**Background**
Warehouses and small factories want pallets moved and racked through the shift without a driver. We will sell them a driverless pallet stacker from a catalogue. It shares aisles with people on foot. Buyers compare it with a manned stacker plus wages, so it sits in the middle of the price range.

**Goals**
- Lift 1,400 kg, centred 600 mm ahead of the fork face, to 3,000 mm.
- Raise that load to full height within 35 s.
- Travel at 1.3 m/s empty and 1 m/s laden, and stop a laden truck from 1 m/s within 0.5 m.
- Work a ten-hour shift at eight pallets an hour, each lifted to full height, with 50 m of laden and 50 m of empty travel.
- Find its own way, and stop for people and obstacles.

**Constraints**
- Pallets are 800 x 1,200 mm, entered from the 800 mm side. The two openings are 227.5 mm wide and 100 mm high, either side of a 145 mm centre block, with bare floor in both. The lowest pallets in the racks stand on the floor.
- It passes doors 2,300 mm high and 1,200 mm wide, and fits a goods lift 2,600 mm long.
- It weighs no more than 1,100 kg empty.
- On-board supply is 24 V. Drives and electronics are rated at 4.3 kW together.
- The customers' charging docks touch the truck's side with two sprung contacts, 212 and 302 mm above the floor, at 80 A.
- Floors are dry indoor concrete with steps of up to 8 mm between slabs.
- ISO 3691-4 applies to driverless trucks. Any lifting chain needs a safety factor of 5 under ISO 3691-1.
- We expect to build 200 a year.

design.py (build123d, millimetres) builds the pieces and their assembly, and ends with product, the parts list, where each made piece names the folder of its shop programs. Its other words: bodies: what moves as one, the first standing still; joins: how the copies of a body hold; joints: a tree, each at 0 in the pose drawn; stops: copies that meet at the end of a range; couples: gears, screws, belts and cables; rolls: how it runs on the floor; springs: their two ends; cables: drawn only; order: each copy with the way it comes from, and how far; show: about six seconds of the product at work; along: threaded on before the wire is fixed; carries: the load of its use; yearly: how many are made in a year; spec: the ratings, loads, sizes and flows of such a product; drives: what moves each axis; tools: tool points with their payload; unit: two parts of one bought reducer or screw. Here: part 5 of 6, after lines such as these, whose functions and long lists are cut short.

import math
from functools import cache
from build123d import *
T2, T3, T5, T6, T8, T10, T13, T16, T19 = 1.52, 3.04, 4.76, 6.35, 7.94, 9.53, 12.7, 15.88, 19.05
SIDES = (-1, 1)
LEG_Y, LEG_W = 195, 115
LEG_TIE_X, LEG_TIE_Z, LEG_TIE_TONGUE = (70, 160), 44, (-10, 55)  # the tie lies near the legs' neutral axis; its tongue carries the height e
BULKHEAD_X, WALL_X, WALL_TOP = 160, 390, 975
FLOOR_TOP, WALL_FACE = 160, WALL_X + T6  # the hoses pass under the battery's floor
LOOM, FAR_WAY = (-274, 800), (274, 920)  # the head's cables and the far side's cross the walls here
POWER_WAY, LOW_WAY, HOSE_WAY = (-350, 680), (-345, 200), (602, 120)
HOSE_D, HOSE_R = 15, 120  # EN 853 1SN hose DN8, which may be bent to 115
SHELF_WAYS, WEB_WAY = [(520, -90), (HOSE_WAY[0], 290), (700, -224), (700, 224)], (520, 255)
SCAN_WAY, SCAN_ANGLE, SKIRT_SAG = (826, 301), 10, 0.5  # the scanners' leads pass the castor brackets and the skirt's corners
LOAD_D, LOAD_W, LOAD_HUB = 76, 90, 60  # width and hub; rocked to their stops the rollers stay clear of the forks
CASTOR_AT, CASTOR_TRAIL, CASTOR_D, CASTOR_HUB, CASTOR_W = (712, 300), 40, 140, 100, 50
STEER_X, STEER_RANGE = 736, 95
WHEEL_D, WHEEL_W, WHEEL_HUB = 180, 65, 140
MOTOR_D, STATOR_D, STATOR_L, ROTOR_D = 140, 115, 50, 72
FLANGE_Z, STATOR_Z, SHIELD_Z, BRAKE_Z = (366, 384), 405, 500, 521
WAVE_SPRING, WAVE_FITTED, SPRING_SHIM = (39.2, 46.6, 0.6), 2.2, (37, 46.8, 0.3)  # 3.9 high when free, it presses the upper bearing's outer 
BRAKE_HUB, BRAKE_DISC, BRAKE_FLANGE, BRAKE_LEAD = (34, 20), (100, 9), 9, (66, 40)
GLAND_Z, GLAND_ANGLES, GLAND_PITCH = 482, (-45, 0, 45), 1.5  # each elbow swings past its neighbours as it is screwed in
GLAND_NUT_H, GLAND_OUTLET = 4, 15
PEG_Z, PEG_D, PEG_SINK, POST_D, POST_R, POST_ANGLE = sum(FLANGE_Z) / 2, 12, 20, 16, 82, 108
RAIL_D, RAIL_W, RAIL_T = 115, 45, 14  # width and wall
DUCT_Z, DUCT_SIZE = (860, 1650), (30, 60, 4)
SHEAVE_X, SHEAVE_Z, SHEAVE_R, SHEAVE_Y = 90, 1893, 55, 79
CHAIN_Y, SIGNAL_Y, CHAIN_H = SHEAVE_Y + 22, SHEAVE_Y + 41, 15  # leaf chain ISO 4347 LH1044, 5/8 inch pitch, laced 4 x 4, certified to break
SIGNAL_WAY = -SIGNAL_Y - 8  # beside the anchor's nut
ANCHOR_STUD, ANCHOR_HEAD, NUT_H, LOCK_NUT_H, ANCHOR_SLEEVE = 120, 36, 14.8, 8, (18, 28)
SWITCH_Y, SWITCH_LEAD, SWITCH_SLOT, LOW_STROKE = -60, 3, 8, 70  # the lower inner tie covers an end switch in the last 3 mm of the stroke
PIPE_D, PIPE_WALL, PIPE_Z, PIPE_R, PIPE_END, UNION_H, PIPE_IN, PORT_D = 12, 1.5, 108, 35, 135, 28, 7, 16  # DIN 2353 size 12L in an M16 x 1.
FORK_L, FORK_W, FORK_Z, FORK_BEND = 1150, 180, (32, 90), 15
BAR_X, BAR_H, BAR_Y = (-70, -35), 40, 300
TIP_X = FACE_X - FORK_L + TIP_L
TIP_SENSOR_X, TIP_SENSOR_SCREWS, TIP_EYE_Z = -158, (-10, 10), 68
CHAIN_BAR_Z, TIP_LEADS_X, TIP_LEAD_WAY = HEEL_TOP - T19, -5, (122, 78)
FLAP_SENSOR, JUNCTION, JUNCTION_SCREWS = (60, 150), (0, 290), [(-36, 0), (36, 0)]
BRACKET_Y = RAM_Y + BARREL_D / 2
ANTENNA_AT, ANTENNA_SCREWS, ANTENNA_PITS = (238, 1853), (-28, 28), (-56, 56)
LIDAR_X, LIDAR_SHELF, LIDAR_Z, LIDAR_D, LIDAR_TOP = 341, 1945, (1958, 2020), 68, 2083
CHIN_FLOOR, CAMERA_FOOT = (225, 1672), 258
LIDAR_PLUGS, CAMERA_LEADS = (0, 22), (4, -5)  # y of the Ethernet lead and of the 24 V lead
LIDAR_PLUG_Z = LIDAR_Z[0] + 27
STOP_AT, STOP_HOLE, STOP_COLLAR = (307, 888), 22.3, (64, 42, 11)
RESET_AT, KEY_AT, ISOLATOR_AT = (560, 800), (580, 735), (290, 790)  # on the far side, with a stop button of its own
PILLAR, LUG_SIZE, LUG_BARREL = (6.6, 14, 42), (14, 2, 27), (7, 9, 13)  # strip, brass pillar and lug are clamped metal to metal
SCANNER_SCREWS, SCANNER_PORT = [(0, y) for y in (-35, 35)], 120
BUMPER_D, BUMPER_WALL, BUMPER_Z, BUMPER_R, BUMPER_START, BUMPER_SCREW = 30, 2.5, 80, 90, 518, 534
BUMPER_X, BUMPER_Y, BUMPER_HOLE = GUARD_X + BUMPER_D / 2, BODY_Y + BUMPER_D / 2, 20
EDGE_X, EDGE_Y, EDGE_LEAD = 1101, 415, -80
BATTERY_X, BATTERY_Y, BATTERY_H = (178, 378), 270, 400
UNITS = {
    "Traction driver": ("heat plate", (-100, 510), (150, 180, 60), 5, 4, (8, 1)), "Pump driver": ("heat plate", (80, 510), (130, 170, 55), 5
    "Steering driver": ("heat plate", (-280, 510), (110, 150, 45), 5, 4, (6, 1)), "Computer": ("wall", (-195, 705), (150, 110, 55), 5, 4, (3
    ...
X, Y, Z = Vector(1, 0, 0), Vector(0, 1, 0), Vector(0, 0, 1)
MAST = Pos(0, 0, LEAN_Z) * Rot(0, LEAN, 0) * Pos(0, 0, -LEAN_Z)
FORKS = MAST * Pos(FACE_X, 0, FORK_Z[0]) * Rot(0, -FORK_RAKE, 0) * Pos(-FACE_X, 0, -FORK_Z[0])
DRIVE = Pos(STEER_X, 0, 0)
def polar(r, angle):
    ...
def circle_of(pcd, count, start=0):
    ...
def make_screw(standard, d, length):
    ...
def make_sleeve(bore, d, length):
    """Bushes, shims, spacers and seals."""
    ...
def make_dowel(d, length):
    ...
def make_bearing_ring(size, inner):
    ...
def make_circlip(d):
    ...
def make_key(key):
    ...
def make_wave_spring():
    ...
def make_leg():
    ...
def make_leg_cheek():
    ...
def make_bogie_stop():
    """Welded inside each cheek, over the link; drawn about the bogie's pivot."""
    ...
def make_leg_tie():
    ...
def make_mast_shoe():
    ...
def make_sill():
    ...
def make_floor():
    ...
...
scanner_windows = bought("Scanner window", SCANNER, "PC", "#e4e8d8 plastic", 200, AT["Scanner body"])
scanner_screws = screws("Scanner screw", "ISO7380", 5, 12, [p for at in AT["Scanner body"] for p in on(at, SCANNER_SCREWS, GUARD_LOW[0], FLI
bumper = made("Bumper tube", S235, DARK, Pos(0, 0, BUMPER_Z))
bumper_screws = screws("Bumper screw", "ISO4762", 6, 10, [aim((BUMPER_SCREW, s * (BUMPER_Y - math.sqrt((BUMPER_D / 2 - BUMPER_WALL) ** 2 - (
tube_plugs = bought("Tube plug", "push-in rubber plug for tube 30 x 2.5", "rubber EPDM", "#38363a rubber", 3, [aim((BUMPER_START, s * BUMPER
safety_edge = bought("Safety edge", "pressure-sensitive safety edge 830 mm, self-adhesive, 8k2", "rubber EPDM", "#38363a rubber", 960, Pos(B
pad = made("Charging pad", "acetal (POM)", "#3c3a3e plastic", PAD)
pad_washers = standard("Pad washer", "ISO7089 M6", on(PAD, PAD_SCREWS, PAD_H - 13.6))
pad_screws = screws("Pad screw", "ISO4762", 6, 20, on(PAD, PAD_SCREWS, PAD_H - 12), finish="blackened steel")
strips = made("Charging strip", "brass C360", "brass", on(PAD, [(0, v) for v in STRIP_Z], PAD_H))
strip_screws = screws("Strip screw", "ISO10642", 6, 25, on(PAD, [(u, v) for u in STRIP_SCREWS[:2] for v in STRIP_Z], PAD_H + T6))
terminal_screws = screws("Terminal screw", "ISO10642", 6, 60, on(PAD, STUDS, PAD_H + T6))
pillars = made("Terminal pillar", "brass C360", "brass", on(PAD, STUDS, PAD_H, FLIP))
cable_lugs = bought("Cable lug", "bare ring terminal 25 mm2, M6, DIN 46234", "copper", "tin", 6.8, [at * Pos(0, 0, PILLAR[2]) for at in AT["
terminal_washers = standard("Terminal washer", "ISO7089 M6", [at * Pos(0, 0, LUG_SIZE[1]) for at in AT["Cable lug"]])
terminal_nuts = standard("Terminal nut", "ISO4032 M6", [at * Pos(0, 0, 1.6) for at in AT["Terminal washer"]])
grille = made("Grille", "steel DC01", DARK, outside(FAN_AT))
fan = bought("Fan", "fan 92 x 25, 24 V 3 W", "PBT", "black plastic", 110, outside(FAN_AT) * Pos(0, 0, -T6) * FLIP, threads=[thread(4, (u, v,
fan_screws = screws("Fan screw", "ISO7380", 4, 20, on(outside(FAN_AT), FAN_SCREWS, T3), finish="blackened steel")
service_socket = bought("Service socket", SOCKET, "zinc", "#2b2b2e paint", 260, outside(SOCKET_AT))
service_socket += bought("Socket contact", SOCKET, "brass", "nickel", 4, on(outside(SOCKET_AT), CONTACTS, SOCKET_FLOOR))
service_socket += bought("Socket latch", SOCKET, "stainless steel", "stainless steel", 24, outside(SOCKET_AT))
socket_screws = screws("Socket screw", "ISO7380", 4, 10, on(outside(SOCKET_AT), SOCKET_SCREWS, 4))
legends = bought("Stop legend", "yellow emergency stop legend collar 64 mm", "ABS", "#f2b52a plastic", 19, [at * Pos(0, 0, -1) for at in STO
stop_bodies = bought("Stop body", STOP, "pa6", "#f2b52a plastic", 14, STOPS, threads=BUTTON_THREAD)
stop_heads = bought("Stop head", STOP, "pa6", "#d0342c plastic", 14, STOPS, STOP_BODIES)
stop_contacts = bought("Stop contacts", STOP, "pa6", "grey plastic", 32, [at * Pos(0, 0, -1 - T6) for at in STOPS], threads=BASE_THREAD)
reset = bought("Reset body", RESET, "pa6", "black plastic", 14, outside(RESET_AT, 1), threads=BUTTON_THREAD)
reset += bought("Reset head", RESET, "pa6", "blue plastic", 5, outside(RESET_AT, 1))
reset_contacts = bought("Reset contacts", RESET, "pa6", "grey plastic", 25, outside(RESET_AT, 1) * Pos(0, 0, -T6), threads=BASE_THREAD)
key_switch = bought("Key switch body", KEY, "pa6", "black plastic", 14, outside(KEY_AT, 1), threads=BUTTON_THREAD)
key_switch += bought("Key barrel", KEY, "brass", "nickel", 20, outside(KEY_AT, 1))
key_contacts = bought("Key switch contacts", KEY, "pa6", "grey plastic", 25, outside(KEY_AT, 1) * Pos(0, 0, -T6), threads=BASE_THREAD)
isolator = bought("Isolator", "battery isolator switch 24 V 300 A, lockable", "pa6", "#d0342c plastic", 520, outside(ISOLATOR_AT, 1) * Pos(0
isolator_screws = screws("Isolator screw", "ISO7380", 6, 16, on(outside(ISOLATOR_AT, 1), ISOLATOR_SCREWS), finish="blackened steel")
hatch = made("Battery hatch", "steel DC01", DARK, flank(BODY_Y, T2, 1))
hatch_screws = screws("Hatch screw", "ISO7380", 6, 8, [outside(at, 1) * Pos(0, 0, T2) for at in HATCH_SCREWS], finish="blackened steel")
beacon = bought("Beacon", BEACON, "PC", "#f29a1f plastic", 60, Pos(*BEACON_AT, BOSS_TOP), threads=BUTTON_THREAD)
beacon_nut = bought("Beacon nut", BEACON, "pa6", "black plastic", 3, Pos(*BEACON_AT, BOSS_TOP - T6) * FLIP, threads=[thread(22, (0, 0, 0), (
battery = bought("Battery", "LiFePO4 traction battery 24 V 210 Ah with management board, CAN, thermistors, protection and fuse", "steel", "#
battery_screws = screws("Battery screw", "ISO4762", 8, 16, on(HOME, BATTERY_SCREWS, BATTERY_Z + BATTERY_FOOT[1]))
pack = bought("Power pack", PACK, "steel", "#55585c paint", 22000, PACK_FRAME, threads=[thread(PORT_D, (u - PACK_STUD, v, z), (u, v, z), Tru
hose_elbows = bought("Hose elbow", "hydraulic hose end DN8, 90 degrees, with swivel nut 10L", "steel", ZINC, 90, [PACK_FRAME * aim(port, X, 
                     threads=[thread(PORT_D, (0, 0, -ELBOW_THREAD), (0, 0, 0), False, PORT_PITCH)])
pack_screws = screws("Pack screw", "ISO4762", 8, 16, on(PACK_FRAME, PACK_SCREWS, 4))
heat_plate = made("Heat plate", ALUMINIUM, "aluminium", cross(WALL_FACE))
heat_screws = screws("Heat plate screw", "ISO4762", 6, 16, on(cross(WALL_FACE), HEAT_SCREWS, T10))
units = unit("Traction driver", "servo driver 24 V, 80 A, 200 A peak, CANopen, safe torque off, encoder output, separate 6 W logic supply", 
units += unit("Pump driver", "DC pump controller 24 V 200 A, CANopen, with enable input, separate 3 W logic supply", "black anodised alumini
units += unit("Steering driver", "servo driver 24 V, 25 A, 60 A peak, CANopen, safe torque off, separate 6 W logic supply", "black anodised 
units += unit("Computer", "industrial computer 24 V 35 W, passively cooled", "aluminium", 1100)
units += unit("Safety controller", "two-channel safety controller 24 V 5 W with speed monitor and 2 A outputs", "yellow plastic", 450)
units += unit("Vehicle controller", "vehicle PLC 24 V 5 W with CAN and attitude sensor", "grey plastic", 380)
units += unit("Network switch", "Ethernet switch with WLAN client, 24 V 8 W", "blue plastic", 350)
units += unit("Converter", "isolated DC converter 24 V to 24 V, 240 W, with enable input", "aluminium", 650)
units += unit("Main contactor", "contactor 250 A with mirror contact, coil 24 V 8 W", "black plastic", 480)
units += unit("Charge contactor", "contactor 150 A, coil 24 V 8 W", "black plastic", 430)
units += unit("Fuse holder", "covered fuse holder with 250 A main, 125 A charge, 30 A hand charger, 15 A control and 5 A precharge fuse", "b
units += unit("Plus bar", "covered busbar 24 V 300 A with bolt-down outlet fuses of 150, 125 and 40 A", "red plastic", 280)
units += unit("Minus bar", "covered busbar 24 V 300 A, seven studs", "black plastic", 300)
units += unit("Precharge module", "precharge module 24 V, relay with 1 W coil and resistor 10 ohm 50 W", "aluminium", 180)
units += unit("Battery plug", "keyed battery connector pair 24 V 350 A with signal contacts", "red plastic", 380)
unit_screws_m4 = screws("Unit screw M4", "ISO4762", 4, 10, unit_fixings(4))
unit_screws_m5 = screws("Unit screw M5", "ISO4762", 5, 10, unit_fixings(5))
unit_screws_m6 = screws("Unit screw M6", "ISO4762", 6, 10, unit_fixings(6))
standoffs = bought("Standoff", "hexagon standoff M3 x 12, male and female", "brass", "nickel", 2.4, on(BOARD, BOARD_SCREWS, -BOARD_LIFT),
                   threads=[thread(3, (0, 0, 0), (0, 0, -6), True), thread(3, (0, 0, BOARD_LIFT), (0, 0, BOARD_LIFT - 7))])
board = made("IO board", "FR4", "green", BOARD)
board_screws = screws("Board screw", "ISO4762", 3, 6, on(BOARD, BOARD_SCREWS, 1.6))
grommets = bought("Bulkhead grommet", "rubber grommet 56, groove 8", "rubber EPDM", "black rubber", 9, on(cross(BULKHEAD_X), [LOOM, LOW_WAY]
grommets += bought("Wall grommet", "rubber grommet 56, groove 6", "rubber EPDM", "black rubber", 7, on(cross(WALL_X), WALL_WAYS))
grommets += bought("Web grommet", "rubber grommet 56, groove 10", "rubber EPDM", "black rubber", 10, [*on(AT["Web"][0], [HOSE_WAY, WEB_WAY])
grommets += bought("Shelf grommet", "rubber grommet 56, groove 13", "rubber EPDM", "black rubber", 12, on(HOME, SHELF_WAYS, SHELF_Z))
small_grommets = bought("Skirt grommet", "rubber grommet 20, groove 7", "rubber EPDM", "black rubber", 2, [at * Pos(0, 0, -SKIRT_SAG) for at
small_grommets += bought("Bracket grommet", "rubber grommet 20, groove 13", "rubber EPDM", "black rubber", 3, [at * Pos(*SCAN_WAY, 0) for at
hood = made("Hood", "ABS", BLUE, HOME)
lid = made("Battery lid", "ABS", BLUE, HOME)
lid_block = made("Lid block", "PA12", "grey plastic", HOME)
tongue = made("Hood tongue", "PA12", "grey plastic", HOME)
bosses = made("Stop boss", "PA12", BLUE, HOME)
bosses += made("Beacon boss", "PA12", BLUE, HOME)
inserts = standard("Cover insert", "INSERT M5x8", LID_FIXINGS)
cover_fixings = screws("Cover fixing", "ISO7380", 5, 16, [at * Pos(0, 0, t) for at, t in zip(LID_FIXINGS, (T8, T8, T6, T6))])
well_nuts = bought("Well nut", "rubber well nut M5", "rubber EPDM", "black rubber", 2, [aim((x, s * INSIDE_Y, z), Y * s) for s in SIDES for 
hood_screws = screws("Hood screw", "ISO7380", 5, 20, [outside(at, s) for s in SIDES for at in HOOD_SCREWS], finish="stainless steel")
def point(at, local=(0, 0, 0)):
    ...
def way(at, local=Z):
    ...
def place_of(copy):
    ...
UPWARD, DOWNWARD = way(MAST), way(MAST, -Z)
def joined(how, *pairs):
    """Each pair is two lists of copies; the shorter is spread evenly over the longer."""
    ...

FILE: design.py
JOINS = [
    # MAG fillet welds; the forks, their stiffeners and both ends of the barrels are bevelled for theirs, drawn square
    *joined("weld", (legs, leg_tie), (leg_cheeks, legs), (bogie_stops, leg_cheeks), (shoes, legs), (sills, shoes), (bulkhead, legs), (mid_wall, legs), (floor, bulkhead), (floor, mid_wall), (runners, floor), (hooks, runners), (cross_beam, bulkhead),
            (cable_arm, mid_wall), (webs, mid_wall), (webs, legs), (side_plates, sills), (side_plates, bulkhead), (side_plates, floor), (side_plates, cross_beam), (side_plates, mid_wall), (castor_brackets, webs),
            (castor_brackets, side_plates), (skirt, side_plates), (skirt, webs), (shelf, webs), (shelf, mid_wall), (shelf, side_plates)),
    *joined("weld", (feet, outer_rails), (outer_ties[:1], outer_rails), (outer_ties[1:], outer_rails), (mast_lugs, outer_rails), (top_tie, outer_rails), (tie_ends, top_tie), (anchor_sleeves, top_tie),
            (duct, outer_rails[:1]), (seats, outer_rails), (saddles, outer_rails), (feet, shoes), (feet, legs), (mast_lugs, bulkhead)),
    *joined("weld", (inner_ties[:1], inner_rails), (inner_ties[1:], inner_rails), (yoke_beam, inner_rails), (sheave_plates, yoke_beam), (keepers, sheave_plates),
            (stubs[:4], inner_rails), (stubs[8:], sheave_plates), (bases, barrels), (necks, barrels)),
    *joined("weld", (forks, heel_beam), (stiffeners, heel_beam), (stiffeners, forks), (tip_plates, forks), (tip_rims, tip_plates), (tip_rims, forks), (carriage_plate, heel_beam), (flap_rest, heel_beam),
            (upper_bar, carriage_plate), (heel_blocks, heel_beam), (side_bars, heel_blocks), (side_bars, upper_bar), (roller_cheeks, carriage_plate), (roller_cheeks, heel_beam), (roller_cheeks, upper_bar),
            (chain_bar, roller_cheeks), (chain_bar, heel_beam), (stubs[4:8], roller_cheeks), (ears, blade)),
    *joined("weld", (lidar_shelf, brackets), (head_floor, brackets), (chin, brackets), (head_lid, head_shell),
            (guard_walls, guard_backs), (guard_floors, guard_walls), (guard_roofs, guard_visors), (bumper, guard_walls)),
    *joined("press", (bogie_bushes, links), (load_inner, load_axles), (load_outer, load_hubs),
            *((links[2 * (k // 2):2 * (k // 2) + 2], [pin]) for k, pin in enumerate(load_axles))),
    *joined("press", (axle_seal, gear_case), (axle_inner, axle), (axle_gear, axle), (idler_pin, gear_case), (idler_inner, idler_pin), (idler_outer, idler), (drive_dowel, gear_case),
            (rotor, motor_shaft), (motor_inner, motor_shaft), (stator, motor_housing), (peg, motor_flange), (posts, drive_plate),
            (leg_dowels, steering_gear), (plate_dowels, shelf)),
    *joined("press", (guide_inner[:8], stubs[:8]), (guide_inner[8:], stubs[8:]), (guide_outer[:8], guide_rollers[:8]), (guide_outer[8:], guide_rollers[8:]), (side_pads, stubs[:8]),
            (rod_bushes, head_nuts), (wipers, head_nuts), (flap_pins, side_bars), (stop_pins, side_bars), (tube_plugs, bumper), (service_socket[1:], service_socket[:1])),
    *joined("press", (inserts, lid_block + tongue)),  # the knurled inserts are melted in
    *joined("crimp", (pipes, port_unions), (pipes, hose_unions)),  # each union's nut draws a cutting ring into the pipe and can be undone
    *joined("glue", (lid_block, lid), (tongue, hood), (bosses, hood), (safety_edge, bumper)),
    *joined("glue", (load_tyres, load_hubs), (drive_tyre, wheel_hub)),  # a wheel coater casts the polyurethane on the primed hubs
]


# ---------------------------------------------------------------- Order of assembly
def put(copies, source=Z, travel=None):
    """One step for copies that come from the same side."""
    return [{"put": list(copies), "from": list(source), "travel": travel}] if travel else [{"put": list(copies)}]


def lead(copies, *moves):
    """Each copy comes in by several straight moves, given from its place outward."""
    return [{"put": [copy], "path": [list(move) for move in moves]} for copy in copies]


def fit(copies, travel, sign=1):
    """Each copy comes in along its own axis."""
    sources = {}
    for copy in copies:
        sources.setdefault(tuple(way(place_of(copy), Z * sign)), []).append(copy)
    return [step for source, some in sources.items() for step in put(some, source, travel)]


def drive_in(*kinds):
    return [step for copies in kinds for step in fit(copies, SCREWS[copies[0].rsplit("-", 1)[0]][2] + 15)]


def screw_in(copies, travel, pitch):
    """Each copy is turned in about its own axis."""
    return [{"put": [copy], "from": way(place_of(copy)), "travel": travel, "lead": pitch, "at": point(place_of(copy))} for copy in copies]


def sideways(copies, travel):
    """The near copies from the near side, the far ones from the far side."""
    half = len(copies) // 2
    return put(copies[:half], -Y, travel) + put(copies[half:], Y, travel)


def group(name, steps, source=Z, travel=None):
    return [{"group": name, "steps": steps}, *put([f"@{name}"], source, travel)]


def steered(name, steps, *moves):
    """A group that comes in by several straight moves."""
    return [{"group": name, "steps": steps}, *lead([f"@{name}"], *moves)]


def sprung(copies):
    """Rings that are spread or squeezed into their grooves."""
    return [{"put": list(copies), "in_place": "opened"}]


BACK, AHEAD = way(MAST, X), way(MAST, -X)


def load_roller(k):
    return group(f"load roller {k + 1}", [*put(load_hubs[k:k + 1]), *put(load_tyres[k:k + 1], Y, 100), *put([load_inner[2 * k], load_outer[2 * k]], -Y, 30), *put(load_axles[k:k + 1], Y, 120),
                                          *put([load_inner[2 * k + 1], load_outer[2 * k + 1]], Y, 40), *fit(load_shims[2 * k:2 * k + 2], 20)], Y, 30)


def bogie(k):
    return group(BOGIE_BODIES[k], [*put(links[2 * k:2 * k + 1]), *load_roller(2 * k), *load_roller(2 * k + 1), *fit(links[2 * k + 1:2 * k + 2], 20), *fit(bogie_bushes[2 * k:2 * k + 2], 15)], -Z, 90)


def guide(k):
    seats_in = [k] if k < 8 else [2 * k - 8, 2 * k - 7]
    out = way(place_of(stubs[k]))
    steps = [*put(guide_rollers[k:k + 1]), *(step for i in seats_in for step in put([guide_inner[i], guide_outer[i]], out, 50)), *fit(bore_clips[k:k + 1], 12)]
    return [*group((GUIDE_BODIES + SHEAVE_BODIES)[k], steps, out, 46), *fit(stub_clips[k:k + 1], 10)]

def cylinder(k):
    """The piston and the head nut are screwed home with threadlocker."""
    one = lambda copies: copies[k:k + 1]
    return group(f"{NAMES[k]} cylinder", [
        *put(one(barrels)), *put(one(bases), DOWNWARD, 30), *put(one(necks), UPWARD, 30),
        *group(f"{NAMES[k]} ram", [*put(one(pistons)), *sprung(one(piston_seals)), *sprung(one(wear_rings)), *put(one(rods), UPWARD, 40)], UPWARD, 1620),
        *group(f"{NAMES[k]} gland", [*put(one(head_nuts)), *put(one(rod_bushes), UPWARD, 50), *put(one(wipers), UPWARD, 20)], UPWARD, 120)], UPWARD, 40)


def anchor(k):
    """The chain's length is set by the two nuts; then the lower one is locked and pinned."""
    one = lambda copies: copies[k:k + 1]
    return [*group(f"anchor {k + 1}", [*put(one(anchors)), *put(one(upper_nuts), DOWNWARD, ANCHOR_STUD + 10), *put(one(upper_washers), DOWNWARD, ANCHOR_STUD)], UPWARD, 110 if k < 2 else 70),
            *(step for copies in (lower_washers, lower_nuts, lock_nuts) for step in fit(one(copies), 45)), *fit(one(split_pins), 25)]


def stop_button(k, source):
    return [*put(legends[k:k + 1], source, 10), *put([stop_bodies[k], stop_heads[k]], source, 30), *put(stop_contacts[k:k + 1], -source, 20)]


def guard(k):
    one = lambda copies: copies[k:k + 1]
    return group(f"{NAMES[k]} guard", [*put(one(guard_backs)), *put(one(guard_walls), X, 50), *put(one(guard_floors), -Z, 30)], Z, 60)


# Each weldment is finished, drilled in line and painted before anything is fitted to it; the list goes straight on
OUTER_STEPS = [
    *put(outer_ties[:1]), *put(outer_rails, AHEAD, 50), *put(outer_ties[1:], BACK, 50), *put(feet, -Z, 50), *put(mast_lugs, X, 50), *put(top_tie, BACK, 50), *put(anchor_sleeves, UPWARD, 70), *sideways(tie_ends, 30),
    *put(duct, BACK, 50), *sideways(seats, 50), *sideways(saddles, 50)]
CHASSIS_STEPS = [
    *put(leg_tie), *sideways(legs, 100), *fit(leg_cheeks[0::2], 40), *fit(leg_cheeks[1::2], 40, -1), *put(bogie_stops, Z, 30), *sideways(shoes, 100), *sideways(sills, 100), *put(bulkhead, Z, 100), *put(cross_beam, X, 100),
    *group("floor", [*put(floor), *put(runners, Z, 20), *put(hooks, Z, 20)], X, 100), *put(mid_wall, X, 100), *put(cable_arm, X, 50), *put(webs, X, 100), *sideways(castor_brackets, 100), *put(shelf, Z, 100),
    *sideways(side_plates, 100), *put(skirt, X, 200), *group("outer mast", OUTER_STEPS, -X, 200),
    *bogie(0), *bogie(1), *fit(bogie_pins, 30), *drive_in(pin_locks), *(step for shim in castor_shims[::-1] for step in put([shim], -Z, 200)),
    *(step for k in (0, 1) for step in put([castor_plates[k], castor_forks[k], castor_arms[k], castor_hubs[k], castor_tyres[k]], -Z, 200)), *fit(castor_washers, 20), *drive_in(castor_screws)]
# The gear case is filled with grease, and its cover and the reducer are set on liquid gasket; neither is drawn
# The reducer's screws are tightened once its neck is in the steering gear, and the fork leg is reamed for its dowels once the axle turns freely
# The cover goes on last, so that the axle's end stands on the anvil while its second bearing is pressed on
DRIVE_STEPS = [
    *put(drive_plate), *put(ring, -Z, 30), *drive_in(outer_ring_screws), *put(posts, Z, 30),
    *put(gearmotor, Z, 100), *drive_in(gearmotor_screws), *fit(pinion_keys[1:], 6), *put(pinions[1:], -Z, 50), *fit(small_clips[1:2], 10),
    *put(angle_encoder, Z, 80), *drive_in(angle_screws), *fit(encoder_key, 6), *put(encoder_pinion, -Z, 30), *fit(encoder_clip, 10),
    *group("wheel unit", [
        *put(gear_case), *put(axle_seal, -Y, 20), *put(axle, -Y, 90), *put([axle_inner[0], axle_outer[0]], Y, 60), *sprung(case_clip), *fit(gear_key, 6), *put(axle_gear, Y, 40), *fit(axle_clip, 10),
        *put(reducer, -Y, 60), *put(drive_dowel, Z, 20), *put(steering_gear, Z, 40), *drive_in(case_screws, reducer_screws),
        *put(idler_pin, Y, 50), *group("idler", [*put(idler), *put(idler_inner + idler_outer, Y, 30)], Y, 40), *fit(small_clips[2:], 10),
        *fit(pinion_keys[:1], 6), *put(pinions[:1], Y, 50), *fit(small_clips[:1], 10), *fit(wheel_key, 6),
        *group("drive wheel", [*put(wheel_hub), *put(drive_tyre, Y, 80)], -Y, 110), *put(axle_spacer, -Y, 40),
        *put([axle_inner[1], axle_outer[1]], -Y, 30), *put(fork_leg, -Y, 70), *fit(axle_washer, 10), *drive_in(axle_screw, fork_leg_screws), *put(leg_dowels, -Z, 40),
        *put(case_cover, Y, 20), *drive_in(cover_screws)], -Z, 60),
    *group("motor flange", [*put(motor_flange), *fit(peg, 30)], Z, 60), *drive_in(inner_ring_screws),
    *group("rotor", [*put(motor_shaft), *put(rotor, Z, 180), *put([motor_inner[0], motor_outer[0]], -Z, 140), *put([motor_inner[1], motor_outer[1]], Z, 100), *fit(motor_keys[:1], 8)], Z, 140),
    *group("stator", [*put(motor_housing), *put(stator, Z, 120), *screw_in(motor_glands, 12, GLAND_PITCH)], Z, 200),
    *put(wave_spring, Z, 100), *put(spring_shim, Z, 100), *put(motor_shield, Z, 100), *drive_in(tie_screws), *fit(motor_keys[1:], 8),
    *put(brake, Z, 80), *drive_in(brake_screws), *put(encoder_ring, Z, 30), *drive_in(ring_lock), *put(motor_encoder, Z, 40), *drive_in(encoder_screws)]
INNER_STEPS = [
    *put(inner_ties[:1]), *put(inner_rails, AHEAD, 50), *put(inner_ties[1:], BACK, 50), *put(yoke_beam, BACK, 80), *put(sheave_plates, DOWNWARD, 80), *fit(keepers, 25),
    *fit(stubs[:4] + stubs[8:], 20), *(step for k in (0, 1, 2, 3, 8, 9) for step in guide(k)), *fit(pad_shims[:4], 10), *fit(side_pads[:4], 15), *put(caps[2:], UPWARD, 20), *drive_in(cap_screws[4:])]
CARRIAGE_STEPS = [
    *put(heel_beam), *put(carriage_plate, UPWARD, 60), *put(flap_rest, AHEAD, 20),
    *(step for k in (0, 1) for step in group(f"{NAMES[k]} fork", [*put(forks[k:k + 1]), *put(stiffeners[2 * k:2 * k + 2], DOWNWARD, 50), *put(tip_plates[k:k + 1], AHEAD, 30), *put(tip_rims[k:k + 1], DOWNWARD, 30)], AHEAD, 80)),
    *put(upper_bar, BACK, 50), *sideways(heel_blocks, 30), *sideways(side_bars, 30), *put(roller_cheeks, BACK, 60), *put(chain_bar, BACK, 120), *fit(stubs[4:8], 20),
    *(step for k in range(4, 8) for step in guide(k)), *fit(pad_shims[4:], 10), *fit(side_pads[4:], 15), *fit(flap_springs, 20), *fit(flap_sensor, 60, -1), *fit(sensor_nut, 50), *fit(junction, 20), *drive_in(junction_screws),
    *group("flap", [*put(blade), *sideways(ears, 20)], AHEAD, 100), *put(flap_spacers, BACK, 50), *fit(flap_pins, 35), *fit(stop_pins, 35), *put(tip_sensors, DOWNWARD, 60), *drive_in(tip_screws)]
MAST_STEPS = [
    *sprung(cable_bush), *fit(switches + height_switch, 20), *drive_in(switch_screws), *put(wire_box, Z, 30), *drive_in(wire_screws),
    *anchor(0), *anchor(1), *cylinder(0), *cylinder(1), *drive_in(seat_screws), *put(port_unions, DOWNWARD, 20), *fit(thrust_washers, 10),
    *(step for s, pipe in zip(SIDES, pipes) for step in lead([pipe], way(MAST, Z * -(PIPE_IN + 0.4)), Y * 60 * s, -X * 150)), *lead(hose_unions, way(MAST, X * 110), -Z * 150),
    *group("inner mast", [*INNER_STEPS, *group("carriage", [*CARRIAGE_STEPS, *anchor(2), *anchor(3)], DOWNWARD, 560)], UPWARD, 2000),
    *fit(rod_washers, 25), *fit(rod_screws, 75), *put(caps[:2], UPWARD, 20), *drive_in(cap_screws[:4])]
HEAD_STEPS = [
    *group("head", [*put(lidar_shelf), *sideways(brackets, 30), *put(head_floor, DOWNWARD, 30), *put(chin, BACK, 80), *put(lidar_spacers, UPWARD, 20), *put(lidar, UPWARD, 30), *drive_in(lidar_screws),
                    *put(camera, DOWNWARD, 30), *drive_in(camera_screws), *group("head shell", [*put(head_shell), *put(head_lid, UPWARD, 20)], UPWARD, 430), *fit(antennas, 30), *drive_in(antenna_screws)], BACK, 140),
    *(step for s, shim in zip(SIDES, head_shims) for step in lead([shim], way(MAST, Z * -190), Y * s * 100)), *put(straps, AHEAD, 140), *drive_in(strap_screws, shell_screws)]

FITTING_STEPS = [
    *sprung(grommets), *fit(small_grommets, 20), *put(heat_plate, X, 30), *drive_in(heat_screws), *fit(units[:8], 20), *drive_in(unit_screws_m4, unit_screws_m5[:16]),
    *fit(units[8:], 20), *drive_in(unit_screws_m5[16:], unit_screws_m6), *fit(standoffs, 15), *fit(board, 15), *drive_in(board_screws),
    *put(pack, Z, 650), *drive_in(pack_screws), *fit(hose_elbows, 20), *put(fan, Y, 20), *put(grille, -Y, 20), *drive_in(fan_screws), *fit(service_socket, 50), *drive_in(socket_screws),
    *stop_button(0, -Y), *stop_button(2, Y), *lead(isolator, -Y * 40, -Z * 300, Y * 200), *drive_in(isolator_screws), *put(reset, Y, 30), *put(reset_contacts, -Y, 20), *put(key_switch, Y, 30), *put(key_contacts, -Y, 20),
    *group("charging pad", [*put(pad), *fit(strips, 15), *drive_in(strip_screws, terminal_screws), *fit(pillars, 60), *fit(cable_lugs, 15), *fit(terminal_washers, 15), *fit(terminal_nuts, 15)], -Y, 40),
    *fit(pad_washers, 25), *drive_in(pad_screws)]
BUMPER_STEPS = [
    *group("bumper", [*put(bumper), *guard(0), *guard(1), *put(safety_edge, X, 60), *fit(tube_plugs, 15)], X, 380), *drive_in(guard_screws, bumper_screws),
    *(step for k in (0, 1) for step in put([scanners[k], scanner_windows[k]], Z, 200)), *drive_in(scanner_screws),
    *(step for k in (0, 1) for step in group(f"{NAMES[k]} visor", [*put(guard_visors[k:k + 1]), *put(guard_roofs[k:k + 1], Z, 30)], Z, 60)), *drive_in(roof_screws)]
COVER_STEPS = [
    *put(battery, Y, 750), *drive_in(battery_screws), *put(hatch, Y, 20), *drive_in(hatch_screws),
    *steered("hood", [*put(hood), *group("tongue", [*put(tongue), *fit(inserts[2:], 12)], -Z, 40), *put(bosses, Z, 30), *stop_button(1, Z), *put(beacon, Z, 40), *put(beacon_nut, -Z, 40),
                      *fit(well_nuts, 20)], Z * 15, X * 750), *drive_in(hood_screws, cover_fixings[2:]),
    *group("lid", [*put(lid), *group("lid block", [*put(lid_block), *fit(inserts[:2], 12)], -Z, 80)], Z, 200), *drive_in(cover_fixings[:2])]
ORDER = [*CHASSIS_STEPS, *FITTING_STEPS, *put(plate_dowels, Z, 30), *group("drive", DRIVE_STEPS, Z, 400), *drive_in(plate_screws), *MAST_STEPS, *BUMPER_STEPS, *HEAD_STEPS, *COVER_STEPS]

# ---------------------------------------------------------------- Cables, hoses and chains
def cable(d, finish, *route, radius=None):
    """A run through corners, rounded to radius or else to 3.4 diameters; a body's name says what carries the corners after it."""
    spots, body = [], "chassis"
    for item in route:
        if isinstance(item, str):
            body = item
        else:
            spots.append((body, Vector(item)))
    ways = [(b - a).normalized() for (_, a), (_, b) in zip(spots, spots[1:])]
    r, through = radius or 3.4 * d, [(*spots[0], ways[0])]
    for (body, corner), u, v in zip(spots[1:], ways, ways[1:]):
        half = math.radians(u.get_angle(v)) / 2
        if half < 0.001:
            through.append((body, corner, u))
        else:
            through += [(body, corner - u * r * math.tan(half), u), (body, corner + (v - u).normalized() * r * (1 / math.cos(half) - 1), (u + v).normalized()), (body, corner + v * r * math.tan(half), v)]
    through.append((*spots[-1], ways[-1]))
    return {"d": d, "finish": finish, "through": [[body, [round(c, 2) for c in at], [round(c, 4) for c in along]] for body, at, along in through]}

def spot(name, local=(0, 0, 0), copy=0):
    return (AT[name][copy] * Pos(*local)).position


def socket(name, number, poles=0):
    """poles: how far from the middle of a header on the board the lead ends."""
    return spot("IO board", (BOARD_PLUGS[number][0] + poles * POLE_PITCH, BOARD_PLUGS[number][1], 1.6)) if name == "IO board" else spot(name, unit_sockets(name)[number])


def on_mast(*points, frame=MAST):
    return [(frame * Pos(*p)).position for p in points]


def front(*route):
    """An end that runs on toward +x as far as the loom's plane, and then up or down to its lane."""
    last = Vector(route[-1])
    return lambda x, lane: [*route, (x, last.Y, last.Z), *([(x, last.Y, lane)] if lane else [])]


def riser(*route):
    """An end that runs on straight up or down to its lane."""
    last = Vector(route[-1])
    return lambda x, lane: [*route, (last.X, last.Y, lane)]


def inward(start, y):
    """An end that faces along y and turns up or down there."""
    return riser(start, (start.X, y, start.Z))


def plug(name, number, poles=0):
    return (riser if UNITS.get(name, "w")[0] == "shelf" else front)(socket(name, number, poles))


def lead_in(d, finish, start, end, x, lane):
    return cable(d, finish, *start(x, lane), *end(x, lane)[::-1])


def over_sheave(d, finish, y, start, end):
    """From the outer mast up over a sheave and down to the carriage."""
    fixed, hanging = cable(d, finish, *start), cable(d, finish, "carriage", *end)
    wrap = [["inner mast", point(MAST, (SHEAVE_X + u, y, SHEAVE_Z + v)), way(MAST, (-v / SHEAVE_R, 0, u / SHEAVE_R))] for u, v in circle_of(2 * SHEAVE_R, 12)[:7]]
    return {**fixed, "through": fixed["through"] + wrap + hanging["through"]}


RED, BLACK_LEAD, ORANGE, GREY_LEAD, YELLOW_LEAD, GREEN_LEAD = (f"{c} rubber" for c in ("red", "black", "orange", "grey", "yellow", "green"))
DUCT_X, DUCT_WAYS, NECK_Z = RAIL_D + DUCT_SIZE[0] / 2, [LOOM[0] + 8.4 * (k - 2.5) for k in range(6)], 1705
DUCT_ROW = 7.5  # the 24 V leads of lidar and camera lie this far inside their Ethernet leads


def down_duct(k, z=NECK_Z, inside=0):
    """From the duct's top to the space under the hood."""
    top, foot = on_mast((DUCT_X + inside, DUCT_WAYS[k], z - inside), (DUCT_X + inside, DUCT_WAYS[k], LOOM[1] + inside))
    return [top, (foot.X, foot.Y, LOOM[1] + inside)]


def from_head(k, *points, inside=0):
    x = points[-1][0]
    return front(*on_mast(*points, (x, DUCT_WAYS[k], NECK_Z - inside)), *down_duct(k, inside=inside))


def from_lidar(k):
    x, y, z = 255 + k * DUCT_ROW, LIDAR_PLUGS[k], 1800
    return from_head(2, (LIDAR_X - 62, y, LIDAR_PLUG_Z), (x, y, LIDAR_PLUG_Z), (x, y, z), (x, DUCT_WAYS[2], z), inside=k * DUCT_ROW)


def from_camera(k):
    return from_head(3, *((CAMERA_FOOT, CAMERA_LEADS[k], z) for z in (CHIN_FLOOR[1], NECK_Z - k * DUCT_ROW)), inside=k * DUCT_ROW)


def from_low_way(dy, dz, *route):
    """Through both walls beside the battery, the near web and the shelf."""
    y, z = LOW_WAY[0] + dy, LOW_WAY[1] + dz
    return riser(*route, (DUCT_X + 6, y, z), (480 - dy, y, z), *through_web(-dy, dz, y))


def through_web(dx, dz, y):
    x, z, way_y = WEB_WAY[0] + dx, WEB_WAY[1] + dz, SHELF_WAYS[0][1] - dz
    return [(x, y + 60, z), (x, way_y, z)]


def from_scanner(side):
    (x, y), way_in = SHELF_WAYS[2 + (side > 0)], SKIRT_WAYS[side > 0]
    plug_end, bend = (spot("Scanner body", (u, 0, SCANNER_PORT), side > 0) for u in (-64, -104))
    return riser(plug_end, bend, (way_in * Pos(0, 0, T6 + 31)).position, (SCAN_WAY[0], side * SCAN_WAY[1], SCANNER_PORT), (SCAN_WAY[0], side * SCAN_WAY[1], 270), (x, y, 270))


def from_strip(k):
    start = spot("Cable lug", (LUG_SIZE[2], 0, LUG_BARREL[1] / 2), k)
    return riser(start, start + X * 38, (start.X + 38, -335, start.Z), *through_web(12, 12 * SIDES[k], -280))


def from_near_stop():
    start = spot("Stop contacts", (0, 0, -40))
    y, x, z = -345, WALL_X - 25, LOOM[1] - 56
    return front(start, (start.X, y, start.Z), (x, y, z), (x, LOOM[0], z), (x, LOOM[0], LOOM[1] - 14))


def from_far_way(dy, *route):
    return front(*route, (WALL_X - 25, FAR_WAY[0] + dy, FAR_WAY[1]))


def behind_plug(k, rise):
    """Where the truck's lead leaves the battery plug."""
    start = Vector(WALL_X - 13, socket("Battery plug", k).Y, UNITS["Battery plug"][1][1] + 50)
    return start, start + Z * rise


def across_well(x, dy, *route):
    """Along the cross beam to the near side, and through the mid wall."""
    return front(*route, (x, 80, POWER_WAY[1] + 9), (x, POWER_WAY[0] + dy, POWER_WAY[1] + 9))


def from_drive(u, v, *points):
    """From the motor up the steering axis and over to the cable arm; the 0.7 m between them hang free and take the twist."""
    return lambda x, lane: ["steering", *(DRIVE.position + p for p in points), (STEER_X + u, v, TWIST_Z), "chassis", (STEER_X + u, v, lane)]


def from_gland(k):
    (x, y), (u, v) = polar(MOTOR_D / 2 + GLAND_OUTLET, GLAND_ANGLES[k]), ((2, -12), (12, 0), (2, 12))[k]
    return from_drive(u, v, (x, y, GLAND_Z + 32), (x, y, ENCODER_Z + 13))


def from_switch(name, dz):
    """Down behind the lower inner tie and out under the outer one."""
    start, z = spot(name, (0, -19, 5)), LOW_WAY[1] + dz
    return start, (start.X, start.Y, z), (DUCT_X + 6, -200, z)


def hose(k, turn_x):
    """Under the battery's floor as far as turn_x, over to the power pack's side, and up through the shelf."""
    end, (y, z) = spot("Hose elbow", (ELBOW_DROP, 0, ELBOW_OUT), k), HOSE_HOLES[k]
    return cable(HOSE_D, BLACK_LEAD, spot("Hose union", (0, 0, 52), k), (235, y, PIPE_Z - 2), (320, y, z), (turn_x, y, z), (end.X, end.Y, z), end, radius=HOSE_R)


def tip_lead(k):
    x, y, z = TIP_X + TIP_SENSOR_X + 24, SIDES[k] * LEG_Y, FORK_Z[1] - T6 - 9
    run, level, middle, port = SIDES[k] * TIP_LEAD_WAY[0], TIP_LEAD_WAY[1], SIDES[k] * 4, SIDES[k] * 16
    return cable(4, GREY_LEAD, "carriage", *on_mast((x, y, z), (x + 40, y, z), (x + 140, run, level), frame=FORKS),
                 *on_mast((TIP_LEADS_X, run, level), (TIP_LEADS_X, middle, level), (TIP_LEADS_X, middle, 195), (PORT_X, port, 195), (PORT_X, port, JUNCTION[1] - 38)))


PORT_X, CHAIN_END = BAR_X[0] + 16, (ANCHOR_HEAD, ANCHOR_HEAD + 12)
FORK_LOOM, TWIST_Z = (505, 0), ENCODER_Z + 83
FORK_LEAD = front(*on_mast(*((FIXED_X, y, z) for y, z in ((-SIGNAL_Y, 1870), (-SIGNAL_Y, 1860), (SIGNAL_WAY, 1820), (SIGNAL_WAY, NECK_Z)))), *down_duct(4))

# Rails. Traction: 24 V from the battery, its plug, the isolator, 250 A fuse, main contactor, plus and minus bars on 35 mm2; from the plus bar's fuses 35 mm2 to the pump (150 A fuse, 130 A),
#   25 mm2 to the traction driver (125 A fuse, 80 A, 200 A peak) and 6 mm2 to the steering driver (40 A fuse, 25 A, 60 A peak).
#   Charging: two strips, charge contactor, 125 A fuse, 80 A on 25 mm2; a flat battery takes 25 A on 6 mm2 from the service socket, past the contactors (30 A fuse).
#   Both poles are wired; the chassis carries no current.
#   Precharge: a 5 A fuse, a relay and 10 ohms bridge the main contactor and fill the drivers' DC links with 2.6 A at most; the contactor closes 1 s later, and a stop opens both.
#   Logic: 24 V, 10 A from the converter behind the 15 A fuse, switched on by the key; the IO board fuses it for the controllers, computer, switch and fan, for lidar and depth camera (0.55 A),
#   and for the three drivers' logic (0.65 A), so that they and their encoders stay alive while the main contactor is open.
# Drives. Traction motor (three single cores of 25 mm2) and its encoder: traction driver. Steering gearmotor and its encoder: steering driver. Pump motor: pump driver.
#   Brake (1.25 A), lowering valve (1.2 A) and both contactor coils (0.35 A): the IO board's four switches.
# Safety controller, in: three emergency stops, reset, both scanners, safety edge, angle encoder, height switch, the main contactor's mirror contact, and the motor encoder's two channels
#   from the traction driver. It picks the scanners' fields by speed and steering angle. The scanners do not see the forks' path, so it allows only 0.3 m/s forks first
#   and when steered beyond 45 degrees, as it does while the height switch is uncovered.
#   Out: safe torque off to the traction and steering drivers, the pump driver's enable and the precharge relay. Brake and main contactor are each opened twice: one safe output feeds the coil's plus,
#   another works the IO board's switch in its minus, and that switch is read back (5.7 mA into an input at 15 V). The lowering valve hangs on the main contactor's feed.
#   Traction stops in category 1: its driver brakes for the 50 ms that the brake takes to close, and then torque and main contactor go off.
# Vehicle controller: drivers and battery management (CANopen), height encoder, both end switches, fork tips and flap (junction box), service socket, valve, charge contactor,
#   beacon and sounder (0.15 A, before and during every move). It shuts the valve when the forks stand still while lowering, so that the chains stay taut.
# Network switch: lidar, depth camera, antennas, computer, vehicle controller; it passes data only.
# Each lead: diameter, colour, its two ends, and the x and z at which it runs in the loom.
LEADS = [
    (12, RED, across_well(236, -12.5, spot("Isolator", ISOLATOR_POSTS[1]), (ISOLATOR_AT[0], 250, 800)), plug("Fuse holder", 1), 460, 568),
    (12, BLACK_LEAD, across_well(252, 12.5, *behind_plug(2, 50), (WALL_X - 13, 220, 800)), plug("Minus bar", 0), 470, 432),
    (12, RED, plug("Fuse holder", 0), plug("Main contactor", 0), 0, 480),
    (12, RED, plug("Main contactor", 3), plug("Plus bar", 3), 0, 480),
    (4, RED, plug("Fuse holder", 5), plug("Precharge module", 1), 0, 416),
    (4, RED, plug("Precharge module", 0), plug("Plus bar", 4), 0, 426),
    (12, RED, plug("Plus bar", 2), plug("Pump driver", 4), 515, 464),
    (12, BLACK_LEAD, plug("Minus bar", 2), plug("Pump driver", 5), 515, 480),
    (12, RED, plug("Pump driver", 0), inward(spot("Power pack", PACK_POSTS[0]), 172), 570, 496),
    (12, BLACK_LEAD, plug("Pump driver", 1), inward(spot("Power pack", PACK_POSTS[1]), 172), 575, 680),
    (10, RED, plug("Plus bar", 1), plug("Traction driver", 7), 513, 474),
    (10, BLACK_LEAD, plug("Minus bar", 1), plug("Traction driver", 6), 515, 448),
    (10, ORANGE, from_gland(0), plug("Traction driver", 4), 542, 955),
    (10, ORANGE, from_gland(1), plug("Traction driver", 3), 544, 1005),
    (10, ORANGE, from_gland(2), plug("Traction driver", 2), 544, 1005),
    (6, RED, plug("Plus bar", 0), plug("Steering driver", 5), 485, 440),
    (6, BLACK_LEAD, plug("Minus bar", 3), plug("Steering driver", 4), 485, 496),
    (10, RED, from_strip(1), plug("Charge contactor", 0), 0, 488),
    (10, RED, plug("Charge contactor", 2), plug("Fuse holder", 4), 0, 472),
    (10, BLACK_LEAD, from_strip(0), plug("Minus bar", 4), 0, 496),
    (6, RED, inward(spot("Service socket", (-11, -8, -30)), -330), plug("Fuse holder", 3), 0, 600),
    (6, BLACK_LEAD, inward(spot("Service socket", (11, -8, -30)), -375), plug("Minus bar", 6), 0, 600),
    (4, RED, plug("Fuse holder", 2), plug("Converter", 0), 470, 464),
    (4, BLACK_LEAD, plug("Minus bar", 5), plug("Converter", 1), 470, 672),
    (9, ORANGE, riser(spot("Gearmotor", (-39, 0, 165)), spot("Gearmotor", (-80, 0, 165))), plug("Steering driver", 1), 495, 632),
    (5, GREEN_LEAD, riser(spot("Gearmotor", (-39, 0, 196)), spot("Gearmotor", (-58, 0, 196))), plug("Steering driver", 0), 550, 608),
    (5, GREEN_LEAD, from_drive(-8, 0, (-34, 0, ENCODER_Z + 12), (-55, 0, ENCODER_Z + 12), (-55, 0, ENCODER_Z + 48)), plug("Traction driver", 1), 542, 985),
    (5, BLACK_LEAD, from_drive(-18, 6, (-BRAKE_LEAD[0], 0, BRAKE_Z + BRAKE_LEAD[1]), (-84, 0, BRAKE_Z + BRAKE_LEAD[1]), (-84, 0, ENCODER_Z + 51)), plug("IO board", "brake"), 542, 985),
    (6, BLACK_LEAD, plug("Converter", 2), plug("IO board", "supply"), 475, 0),
    (8, YELLOW_LEAD, plug("IO board", "safety"), plug("Safety controller", 13), 515, 0),
    (5, BLACK_LEAD, plug("IO board", "control"), plug("Vehicle controller", 9), 475, 0),
    (5, BLACK_LEAD, plug("IO board", "logic", -0.5), plug("Computer", 2), 555, 0),
    (4, BLACK_LEAD, plug("IO board", "drivers", -2), plug("Steering driver", 6), 525, 0),
    (4, BLACK_LEAD, plug("IO board", "drivers"), plug("Traction driver", 8), 510, 600),
    (4, BLACK_LEAD, plug("IO board", "drivers", 2), plug("Pump driver", 6), 505, 0),
    (5, BLACK_LEAD, plug("Computer", 1), plug("Network switch", 5), 485, 0),
    (4, BLACK_LEAD, plug("IO board", "fan"), inward(spot("Fan", (30, 40, 25)), -370), 435, 888),
    (5, BLACK_LEAD, plug("IO board", "valve", 0.4), inward(spot("Power pack", PACK_VALVE), 150), 445, 880),
    (4, BLACK_LEAD, plug("IO board", "main coil", 0.4), plug("Main contactor", 1), 515, 568),
    (4, BLACK_LEAD, plug("IO board", "charge coil"), plug("Charge contactor", 1), 430, 864),
    (5, GREY_LEAD, plug("Vehicle controller", 2), plug("Pump driver", 2), 495, 0),
    (5, GREY_LEAD, plug("Vehicle controller", 1), plug("Traction driver", 0), 530, 0),
    (5, GREY_LEAD, plug("Vehicle controller", 0), plug("Steering driver", 2), 510, 0),
    (5, YELLOW_LEAD, plug("Vehicle controller", 7), plug("Safety controller", 15), 500, 0),
    (6, YELLOW_LEAD, plug("Safety controller", 1), plug("Traction driver", 5), 500, 0),
    (5, YELLOW_LEAD, plug("Safety controller", 0), plug("Steering driver", 3), 500, 0),
    (4, YELLOW_LEAD, plug("Safety controller", 7), plug("Pump driver", 3), 500, 0),
    (4, YELLOW_LEAD, plug("Main contactor", 2), plug("Safety controller", 2), 500, 500),
    (4, YELLOW_LEAD, plug("Precharge module", 2), plug("Safety controller", 12), 520, 648),
    (5, YELLOW_LEAD, riser(spot("Angle encoder", (0, 0, 58))), plug("Safety controller", 14), 500, 656),
    (5, GREEN_LEAD, from_low_way(0, 0, spot("Height encoder", (66, 0, 20)), (DUCT_X + 6, 0, LEG_TIE_Z + T13 + 20), (DUCT_X + 6, 0, LOW_WAY[1])), plug("Vehicle controller", 4), 580, 416),
    (4, GREY_LEAD, from_low_way(0, -16, *from_switch("End switch", -16)), plug("Vehicle controller", 6), 495, 416),
    (4, YELLOW_LEAD, from_low_way(11, -9, *from_switch("Height switch", -9)), plug("Safety controller", 4), 505, 416),
    (4, GREY_LEAD, front(spot("End switch", (0, -19, 5), 1), *on_mast((RAIL_D - 5, SWITCH_Y, 1675), (DUCT_X, -200, 1675)), *down_duct(5, 1675)), plug("Vehicle controller", 8), 475, 768),
    (6, GREY_LEAD, inward(spot("Service socket", (0, 10, -30)), -375), plug("Vehicle controller", 5), 490, 792),
    (4, GREY_LEAD, from_far_way(8, *behind_plug(1, 110), (WALL_X - 45, FAR_WAY[0] + 8, FAR_WAY[1])), plug("Vehicle controller", 13), 470, 872),
    (4, GREY_LEAD, riser(spot("Beacon", (0, 0, -30))), plug("Vehicle controller", 12), 470, 880),
    (5, GREEN_LEAD, plug("Vehicle controller", 10), plug("Network switch", 6), 495, 0),
    (5, GREEN_LEAD, plug("Computer", 0), plug("Network switch", 4), 520, 0),
    (6, GREEN_LEAD, from_lidar(0), plug("Network switch", 2), 470, 0),
    (6, GREEN_LEAD, from_camera(0), plug("Network switch", 3), 470, 0),
    (4, BLACK_LEAD, from_lidar(1), plug("IO board", "head", -1.5), 460, 0),
    (4, BLACK_LEAD, from_camera(1), plug("IO board", "head", 0.5), 450, 856),
    (4, BLACK_LEAD, from_head(0, (ANTENNA_AT[0], 14 - BRACKET_Y - T2, ANTENNA_AT[1]), (ANTENNA_AT[0], DUCT_WAYS[0], ANTENNA_AT[1])), plug("Network switch", 0), 465, 0),
    (4, BLACK_LEAD, from_head(1, (ANTENNA_AT[0], BRACKET_Y + T2 - 14, ANTENNA_AT[1]), (ANTENNA_AT[0], DUCT_WAYS[1], ANTENNA_AT[1])), plug("Network switch", 1), 465, 0),
    (6, YELLOW_LEAD, from_scanner(-1), plug("Safety controller", 3), 540, 488),
    (6, YELLOW_LEAD, from_scanner(1), plug("Safety controller", 6), 500, 448),
    (4, YELLOW_LEAD, riser((BUMPER_X - BUMPER_D / 2 - 4, EDGE_LEAD, BUMPER_Z), (835, EDGE_LEAD, BUMPER_Z), (800, -140, 285), *((SHELF_WAYS[0][0] - 10, y, 285) for y in (-140, SHELF_WAYS[0][1] - 10))), plug("Safety controller", 5), 495, 456),
    (5, YELLOW_LEAD, from_near_stop(), plug("Safety controller", 8), 505, 0),
    (5, YELLOW_LEAD, from_far_way(-8, spot("Stop contacts", (0, 0, -40), 2), (STOP_AT[0], FAR_WAY[0] - 8, STOP_AT[1])), plug("Safety controller", 11), 540, 0),
    (4, YELLOW_LEAD, inward(spot("Reset contacts", (0, 0, -40)), 366), plug("Safety controller", 10), 530, 768),
    (4, BLACK_LEAD, inward(spot("Key switch contacts", (0, 0, -40)), 366), plug("Converter", 3), 470, 808),
    (5, YELLOW_LEAD, riser(spot("Stop contacts", (0, 0, -40), 1)), plug("Safety controller", 9), 525, 800),
]
BATTERY_LEADS = [(12, RED, (*BATTERY_POSTS[0], BATTERY_H + 20)), (4, GREY_LEAD, BATTERY_SIGNAL), (12, BLACK_LEAD, (*BATTERY_POSTS[1], BATTERY_H + 20))]
CABLES = [
    *(over_sheave(CHAIN_H, "blackened steel", s * CHAIN_Y, on_mast(*((FIXED_X, s * CHAIN_Y, ANCHOR_Z[0] + z) for z in CHAIN_END)), on_mast(*((HANGING_X, s * CHAIN_Y, ANCHOR_Z[1] + z) for z in CHAIN_END[::-1]))) for s in SIDES),
    over_sheave(7, GREY_LEAD, -SIGNAL_Y, [*plug("Vehicle controller", 11)(*FORK_LOOM), *FORK_LEAD(*FORK_LOOM)[::-1]],
                on_mast((HANGING_X, -SIGNAL_Y, 260), (HANGING_X, -SIGNAL_Y, 165), (-20, -SIGNAL_Y, 165), (-20, -SIGNAL_Y, 375), (PORT_X, -16, 375), (PORT_X, -16, JUNCTION[1] + 38))),
    cable(1, "stainless steel", spot("Height encoder", (0, 0, 46)), "carriage", *on_mast((HANGING_X - 0.5, 0, CHAIN_BAR_Z))),  # the draw wire
    tip_lead(0), tip_lead(1),
    cable(4, GREY_LEAD, "carriage", spot("Flap sensor", (0, 0, 48)), *on_mast((-15, FLAP_SENSOR[0], FLAP_SENSOR[1]), (-15, FLAP_SENSOR[0], 225), (PORT_X, 0, 225), (PORT_X, 0, JUNCTION[1] - 38))),
    hose(0, HOSE_WAY[0]), hose(1, WALL_FACE + 25),
    *(cable(d, colour, start, (start.X, start.Y, end.Z), (start.X, end.Y, end.Z), end) for k, (d, colour, post) in enumerate(BATTERY_LEADS) for start, end in [(spot("Battery", post), socket("Battery plug", k))]),
    cable(12, RED, *behind_plug(0, 50), spot("Isolator", ISOLATOR_POSTS[0])),
    *(lead_in(*lead) for lead in LEADS)]


def stood(piece, name):
    return [at * piece for at in AT[name]]


if __name__ == "__main__":
    assembly = Compound(children=[
        *stood(make_leg_tie(), "Leg tie"),  # Leg tie
        *stood(make_leg(), "Leg"),  # Leg
        *stood(make_leg_cheek(), "Leg cheek"),  # Leg cheek
        *stood(make_mast_shoe(), "Mast shoe"),  # Mast shoe
        *stood(make_sill(), "Sill"),  # Sill
        *stood(make_floor(), "Floor"),  # Floor
        *stood(make_battery_runner(), "Battery runner"),  # Battery runner
        *stood(make_battery_hook(), "Battery hook"),  # Battery hook
        *stood(make_bulkhead(), "Bulkhead"),  # Bulkhead
        *stood(make_cross_beam(), "Cross beam"),  # Cross beam
        *stood(make_mid_wall(), "Mid wall"),  # Mid wall
        *stood(make_cable_arm(), "Cable arm"),  # Cable arm
        *stood(make_web(), "Web"),  # Web
        *stood(make_near_side_plate(), "Near side plate"),  # Near side plate
        *stood(make_far_side_plate(), "Far side plate"),  # Far side plate
        *stood(make_castor_bracket(), "Castor bracket"),  # Castor bracket
        *stood(make_skirt(), "Skirt"),  # Skirt
        *stood(make_drive_shelf(), "Drive shelf"),  # Drive shelf
        *stood(make_bogie_link(), "Bogie link"),  # Bogie link
        *stood(make_sleeve(20, 23, 9.5), "Bogie bush"),  # Bogie bush
        *stood(make_bogie_pin(), "Bogie pin"),  # Bogie pin
        *stood(make_screw(*SCREWS["Bogie pin screw"]), "Bogie pin screw"),  # Bogie pin screw
        *stood(make_bogie_stop(), "Bogie stop"),  # Bogie stop
        *stood(make_load_axle(), "Load axle"),  # Load axle
        *stood(make_load_hub(), "Load hub"),  # Load hub
        *stood(make_tyre(LOAD_D, LOAD_HUB, LOAD_W, 3), "Load tyre"),  # Load tyre
        *stood(make_bearing_ring("6204", True), "Load bearing inner ring"),  # Load bearing inner ring
        *stood(make_bearing_ring("6204", False), "Load bearing outer ring"),  # Load bearing outer ring
        *stood(make_sleeve(20.1, 28, 2), "Load shim"),  # Load shim
        *stood(make_castor_shim(), "Castor shim"),  # Castor shim
        *stood(make_castor_plate(), "Castor plate"),  # Castor plate
        *stood(make_castor_fork(), "Castor fork"),  # Castor fork
        *stood(make_castor_arm(), "Castor arm"),  # Castor arm
        *stood(make_castor_hub(), "Castor hub"),  # Castor hub
        *stood(make_tyre(CASTOR_D, CASTOR_HUB, CASTOR_W, 6), "Castor tyre"),  # Castor tyre
        *stood(make_sleeve(10.5, 20, 2), "Castor washer"),  # Castor washer
        *stood(make_screw(*SCREWS["Castor screw"]), "Castor screw"),  # Castor screw
        *stood(make_gear_case(), "Gear case"),  # Gear case
        *stood(make_case_cover(), "Case cover"),  # Case cover
        *stood(make_screw(*SCREWS["Cover screw"]), "Cover screw"),  # Cover screw
        *stood(make_fork_leg(), "Fork leg"),  # Fork leg
        *stood(make_sleeve(*SEAL_SIZE), "Axle seal"),  # Axle seal
        *stood(make_bearing_ring("NUP1006", True), "Case bearing inner ring"),  # Case bearing inner ring
        *stood(make_bearing_ring("NUP1006", False), "Case bearing outer ring"),  # Case bearing outer ring
        *stood(make_bearing_ring("6006", True), "Axle bearing inner ring"),  # Axle bearing inner ring
        *stood(make_bearing_ring("6006", False), "Axle bearing outer ring"),  # Axle bearing outer ring
        *stood(make_drive_axle(), "Drive axle"),  # Drive axle
        *stood(make_wheel_hub(), "Wheel hub"),  # Wheel hub
        *stood(make_tyre(WHEEL_D, WHEEL_HUB, WHEEL_W, 6), "Drive tyre"),  # Drive tyre
        *stood(make_key("wheel"), "Wheel key"),  # Wheel key
        *stood(make_key("gear"), "Gear key"),  # Gear key
        *stood(make_axle_spacer(), "Axle spacer"),  # Axle spacer
        *stood(make_axle_gear(), "Axle gear"),  # Axle gear
        *stood(make_circlip(30), "Axle circlip"),  # Axle circlip
        *stood(make_circlip(55), "Case circlip"),  # Case circlip
        *stood(make_sleeve(*AXLE_WASHER), "Axle washer"),  # Axle washer
        *stood(make_screw(*SCREWS["Axle screw"]), "Axle screw"),  # Axle screw
        *stood(make_idler_pin(), "Idler pin"),  # Idler pin
        *stood(make_bearing_ring("NUP204", True), "Idler bearing inner ring"),  # Idler bearing inner ring
        *stood(make_bearing_ring("NUP204", False), "Idler bearing outer ring"),  # Idler bearing outer ring
        *stood(make_idler_gear(), "Idler gear"),  # Idler gear
        *stood(make_pinion(), "Pinion"),  # Pinion
        *stood(make_key("pinion"), "Pinion key"),  # Pinion key
        *stood(make_circlip(20), "Small circlip"),  # Small circlip
        *stood(make_reducer_housing(), "Reducer housing"),  # Reducer housing
        *stood(make_reducer_output(), "Reducer output"),  # Reducer output
        *stood(make_reducer_input(), "Reducer input"),  # Reducer input
        *stood(make_screw(*SCREWS["Reducer screw"]), "Reducer screw"),  # Reducer screw
        *stood(make_steering_gear(), "Steering gear"),  # Steering gear
        *stood(make_dowel(8, 16), "Drive dowel"),  # Drive dowel
        *stood(make_screw(*SCREWS["Case screw"]), "Case screw"),  # Case screw
        *stood(make_screw(*SCREWS["Fork leg screw"]), "Fork leg screw"),  # Fork leg screw
        *stood(make_dowel(8, 30), "Fork leg dowel"),  # Fork leg dowel
        *stood(make_drive_plate(), "Drive plate"),  # Drive plate
        *stood(make_dowel(8, 24), "Plate dowel"),  # Plate dowel
        *stood(make_screw(*SCREWS["Plate screw"]), "Plate screw"),  # Plate screw
        *stood(make_slewing_outer_ring(), "Slewing outer ring"),  # Slewing outer ring
        *stood(make_slewing_inner_ring(), "Slewing inner ring"),  # Slewing inner ring
        *stood(make_screw(*SCREWS["Outer ring screw"]), "Outer ring screw"),  # Outer ring screw
        *stood(make_screw(*SCREWS["Inner ring screw"]), "Inner ring screw"),  # Inner ring screw
        *stood(make_motor_flange(), "Motor flange"),  # Motor flange
        *stood(make_motor_housing(), "Motor housing"),  # Motor housing
        *stood(make_motor_shield(), "Motor shield"),  # Motor shield
        *stood(make_screw(*SCREWS["Tie screw"]), "Tie screw"),  # Tie screw
        *stood(make_stator(), "Stator"),  # Stator
        *stood(make_sleeve(30, ROTOR_D, STATOR_L), "Rotor"),  # Rotor
        *stood(make_motor_shaft(), "Motor shaft"),  # Motor shaft
        *stood(make_bearing_ring("6204", True), "Motor bearing inner ring"),  # Motor bearing inner ring
        *stood(make_bearing_ring("6204", False), "Motor bearing outer ring"),  # Motor bearing outer ring
        *stood(make_wave_spring(), "Wave spring"),  # Wave spring
        *stood(make_sleeve(*SPRING_SHIM), "Spring shim"),  # Spring shim
        *stood(make_key("motor"), "Motor key"),  # Motor key
        *stood(make_motor_gland(), "Motor gland"),  # Motor gland
        *stood(make_brake_body(), "Brake body"),  # Brake body
        *stood(make_brake_disc(), "Brake disc"),  # Brake disc
        *stood(make_screw(*SCREWS["Brake screw"]), "Brake screw"),  # Brake screw
        *stood(make_magnet_ring(), "Encoder magnet ring"),  # Encoder magnet ring
        *stood(make_screw(*SCREWS["Magnet ring screw"]), "Magnet ring screw"),  # Magnet ring screw
        *stood(make_motor_encoder(), "Motor encoder"),  # Motor encoder
        *stood(make_screw(*SCREWS["Encoder screw"]), "Encoder screw"),  # Encoder screw
        *stood(make_dowel(PEG_D, 40), "Steering peg"),  # Steering peg
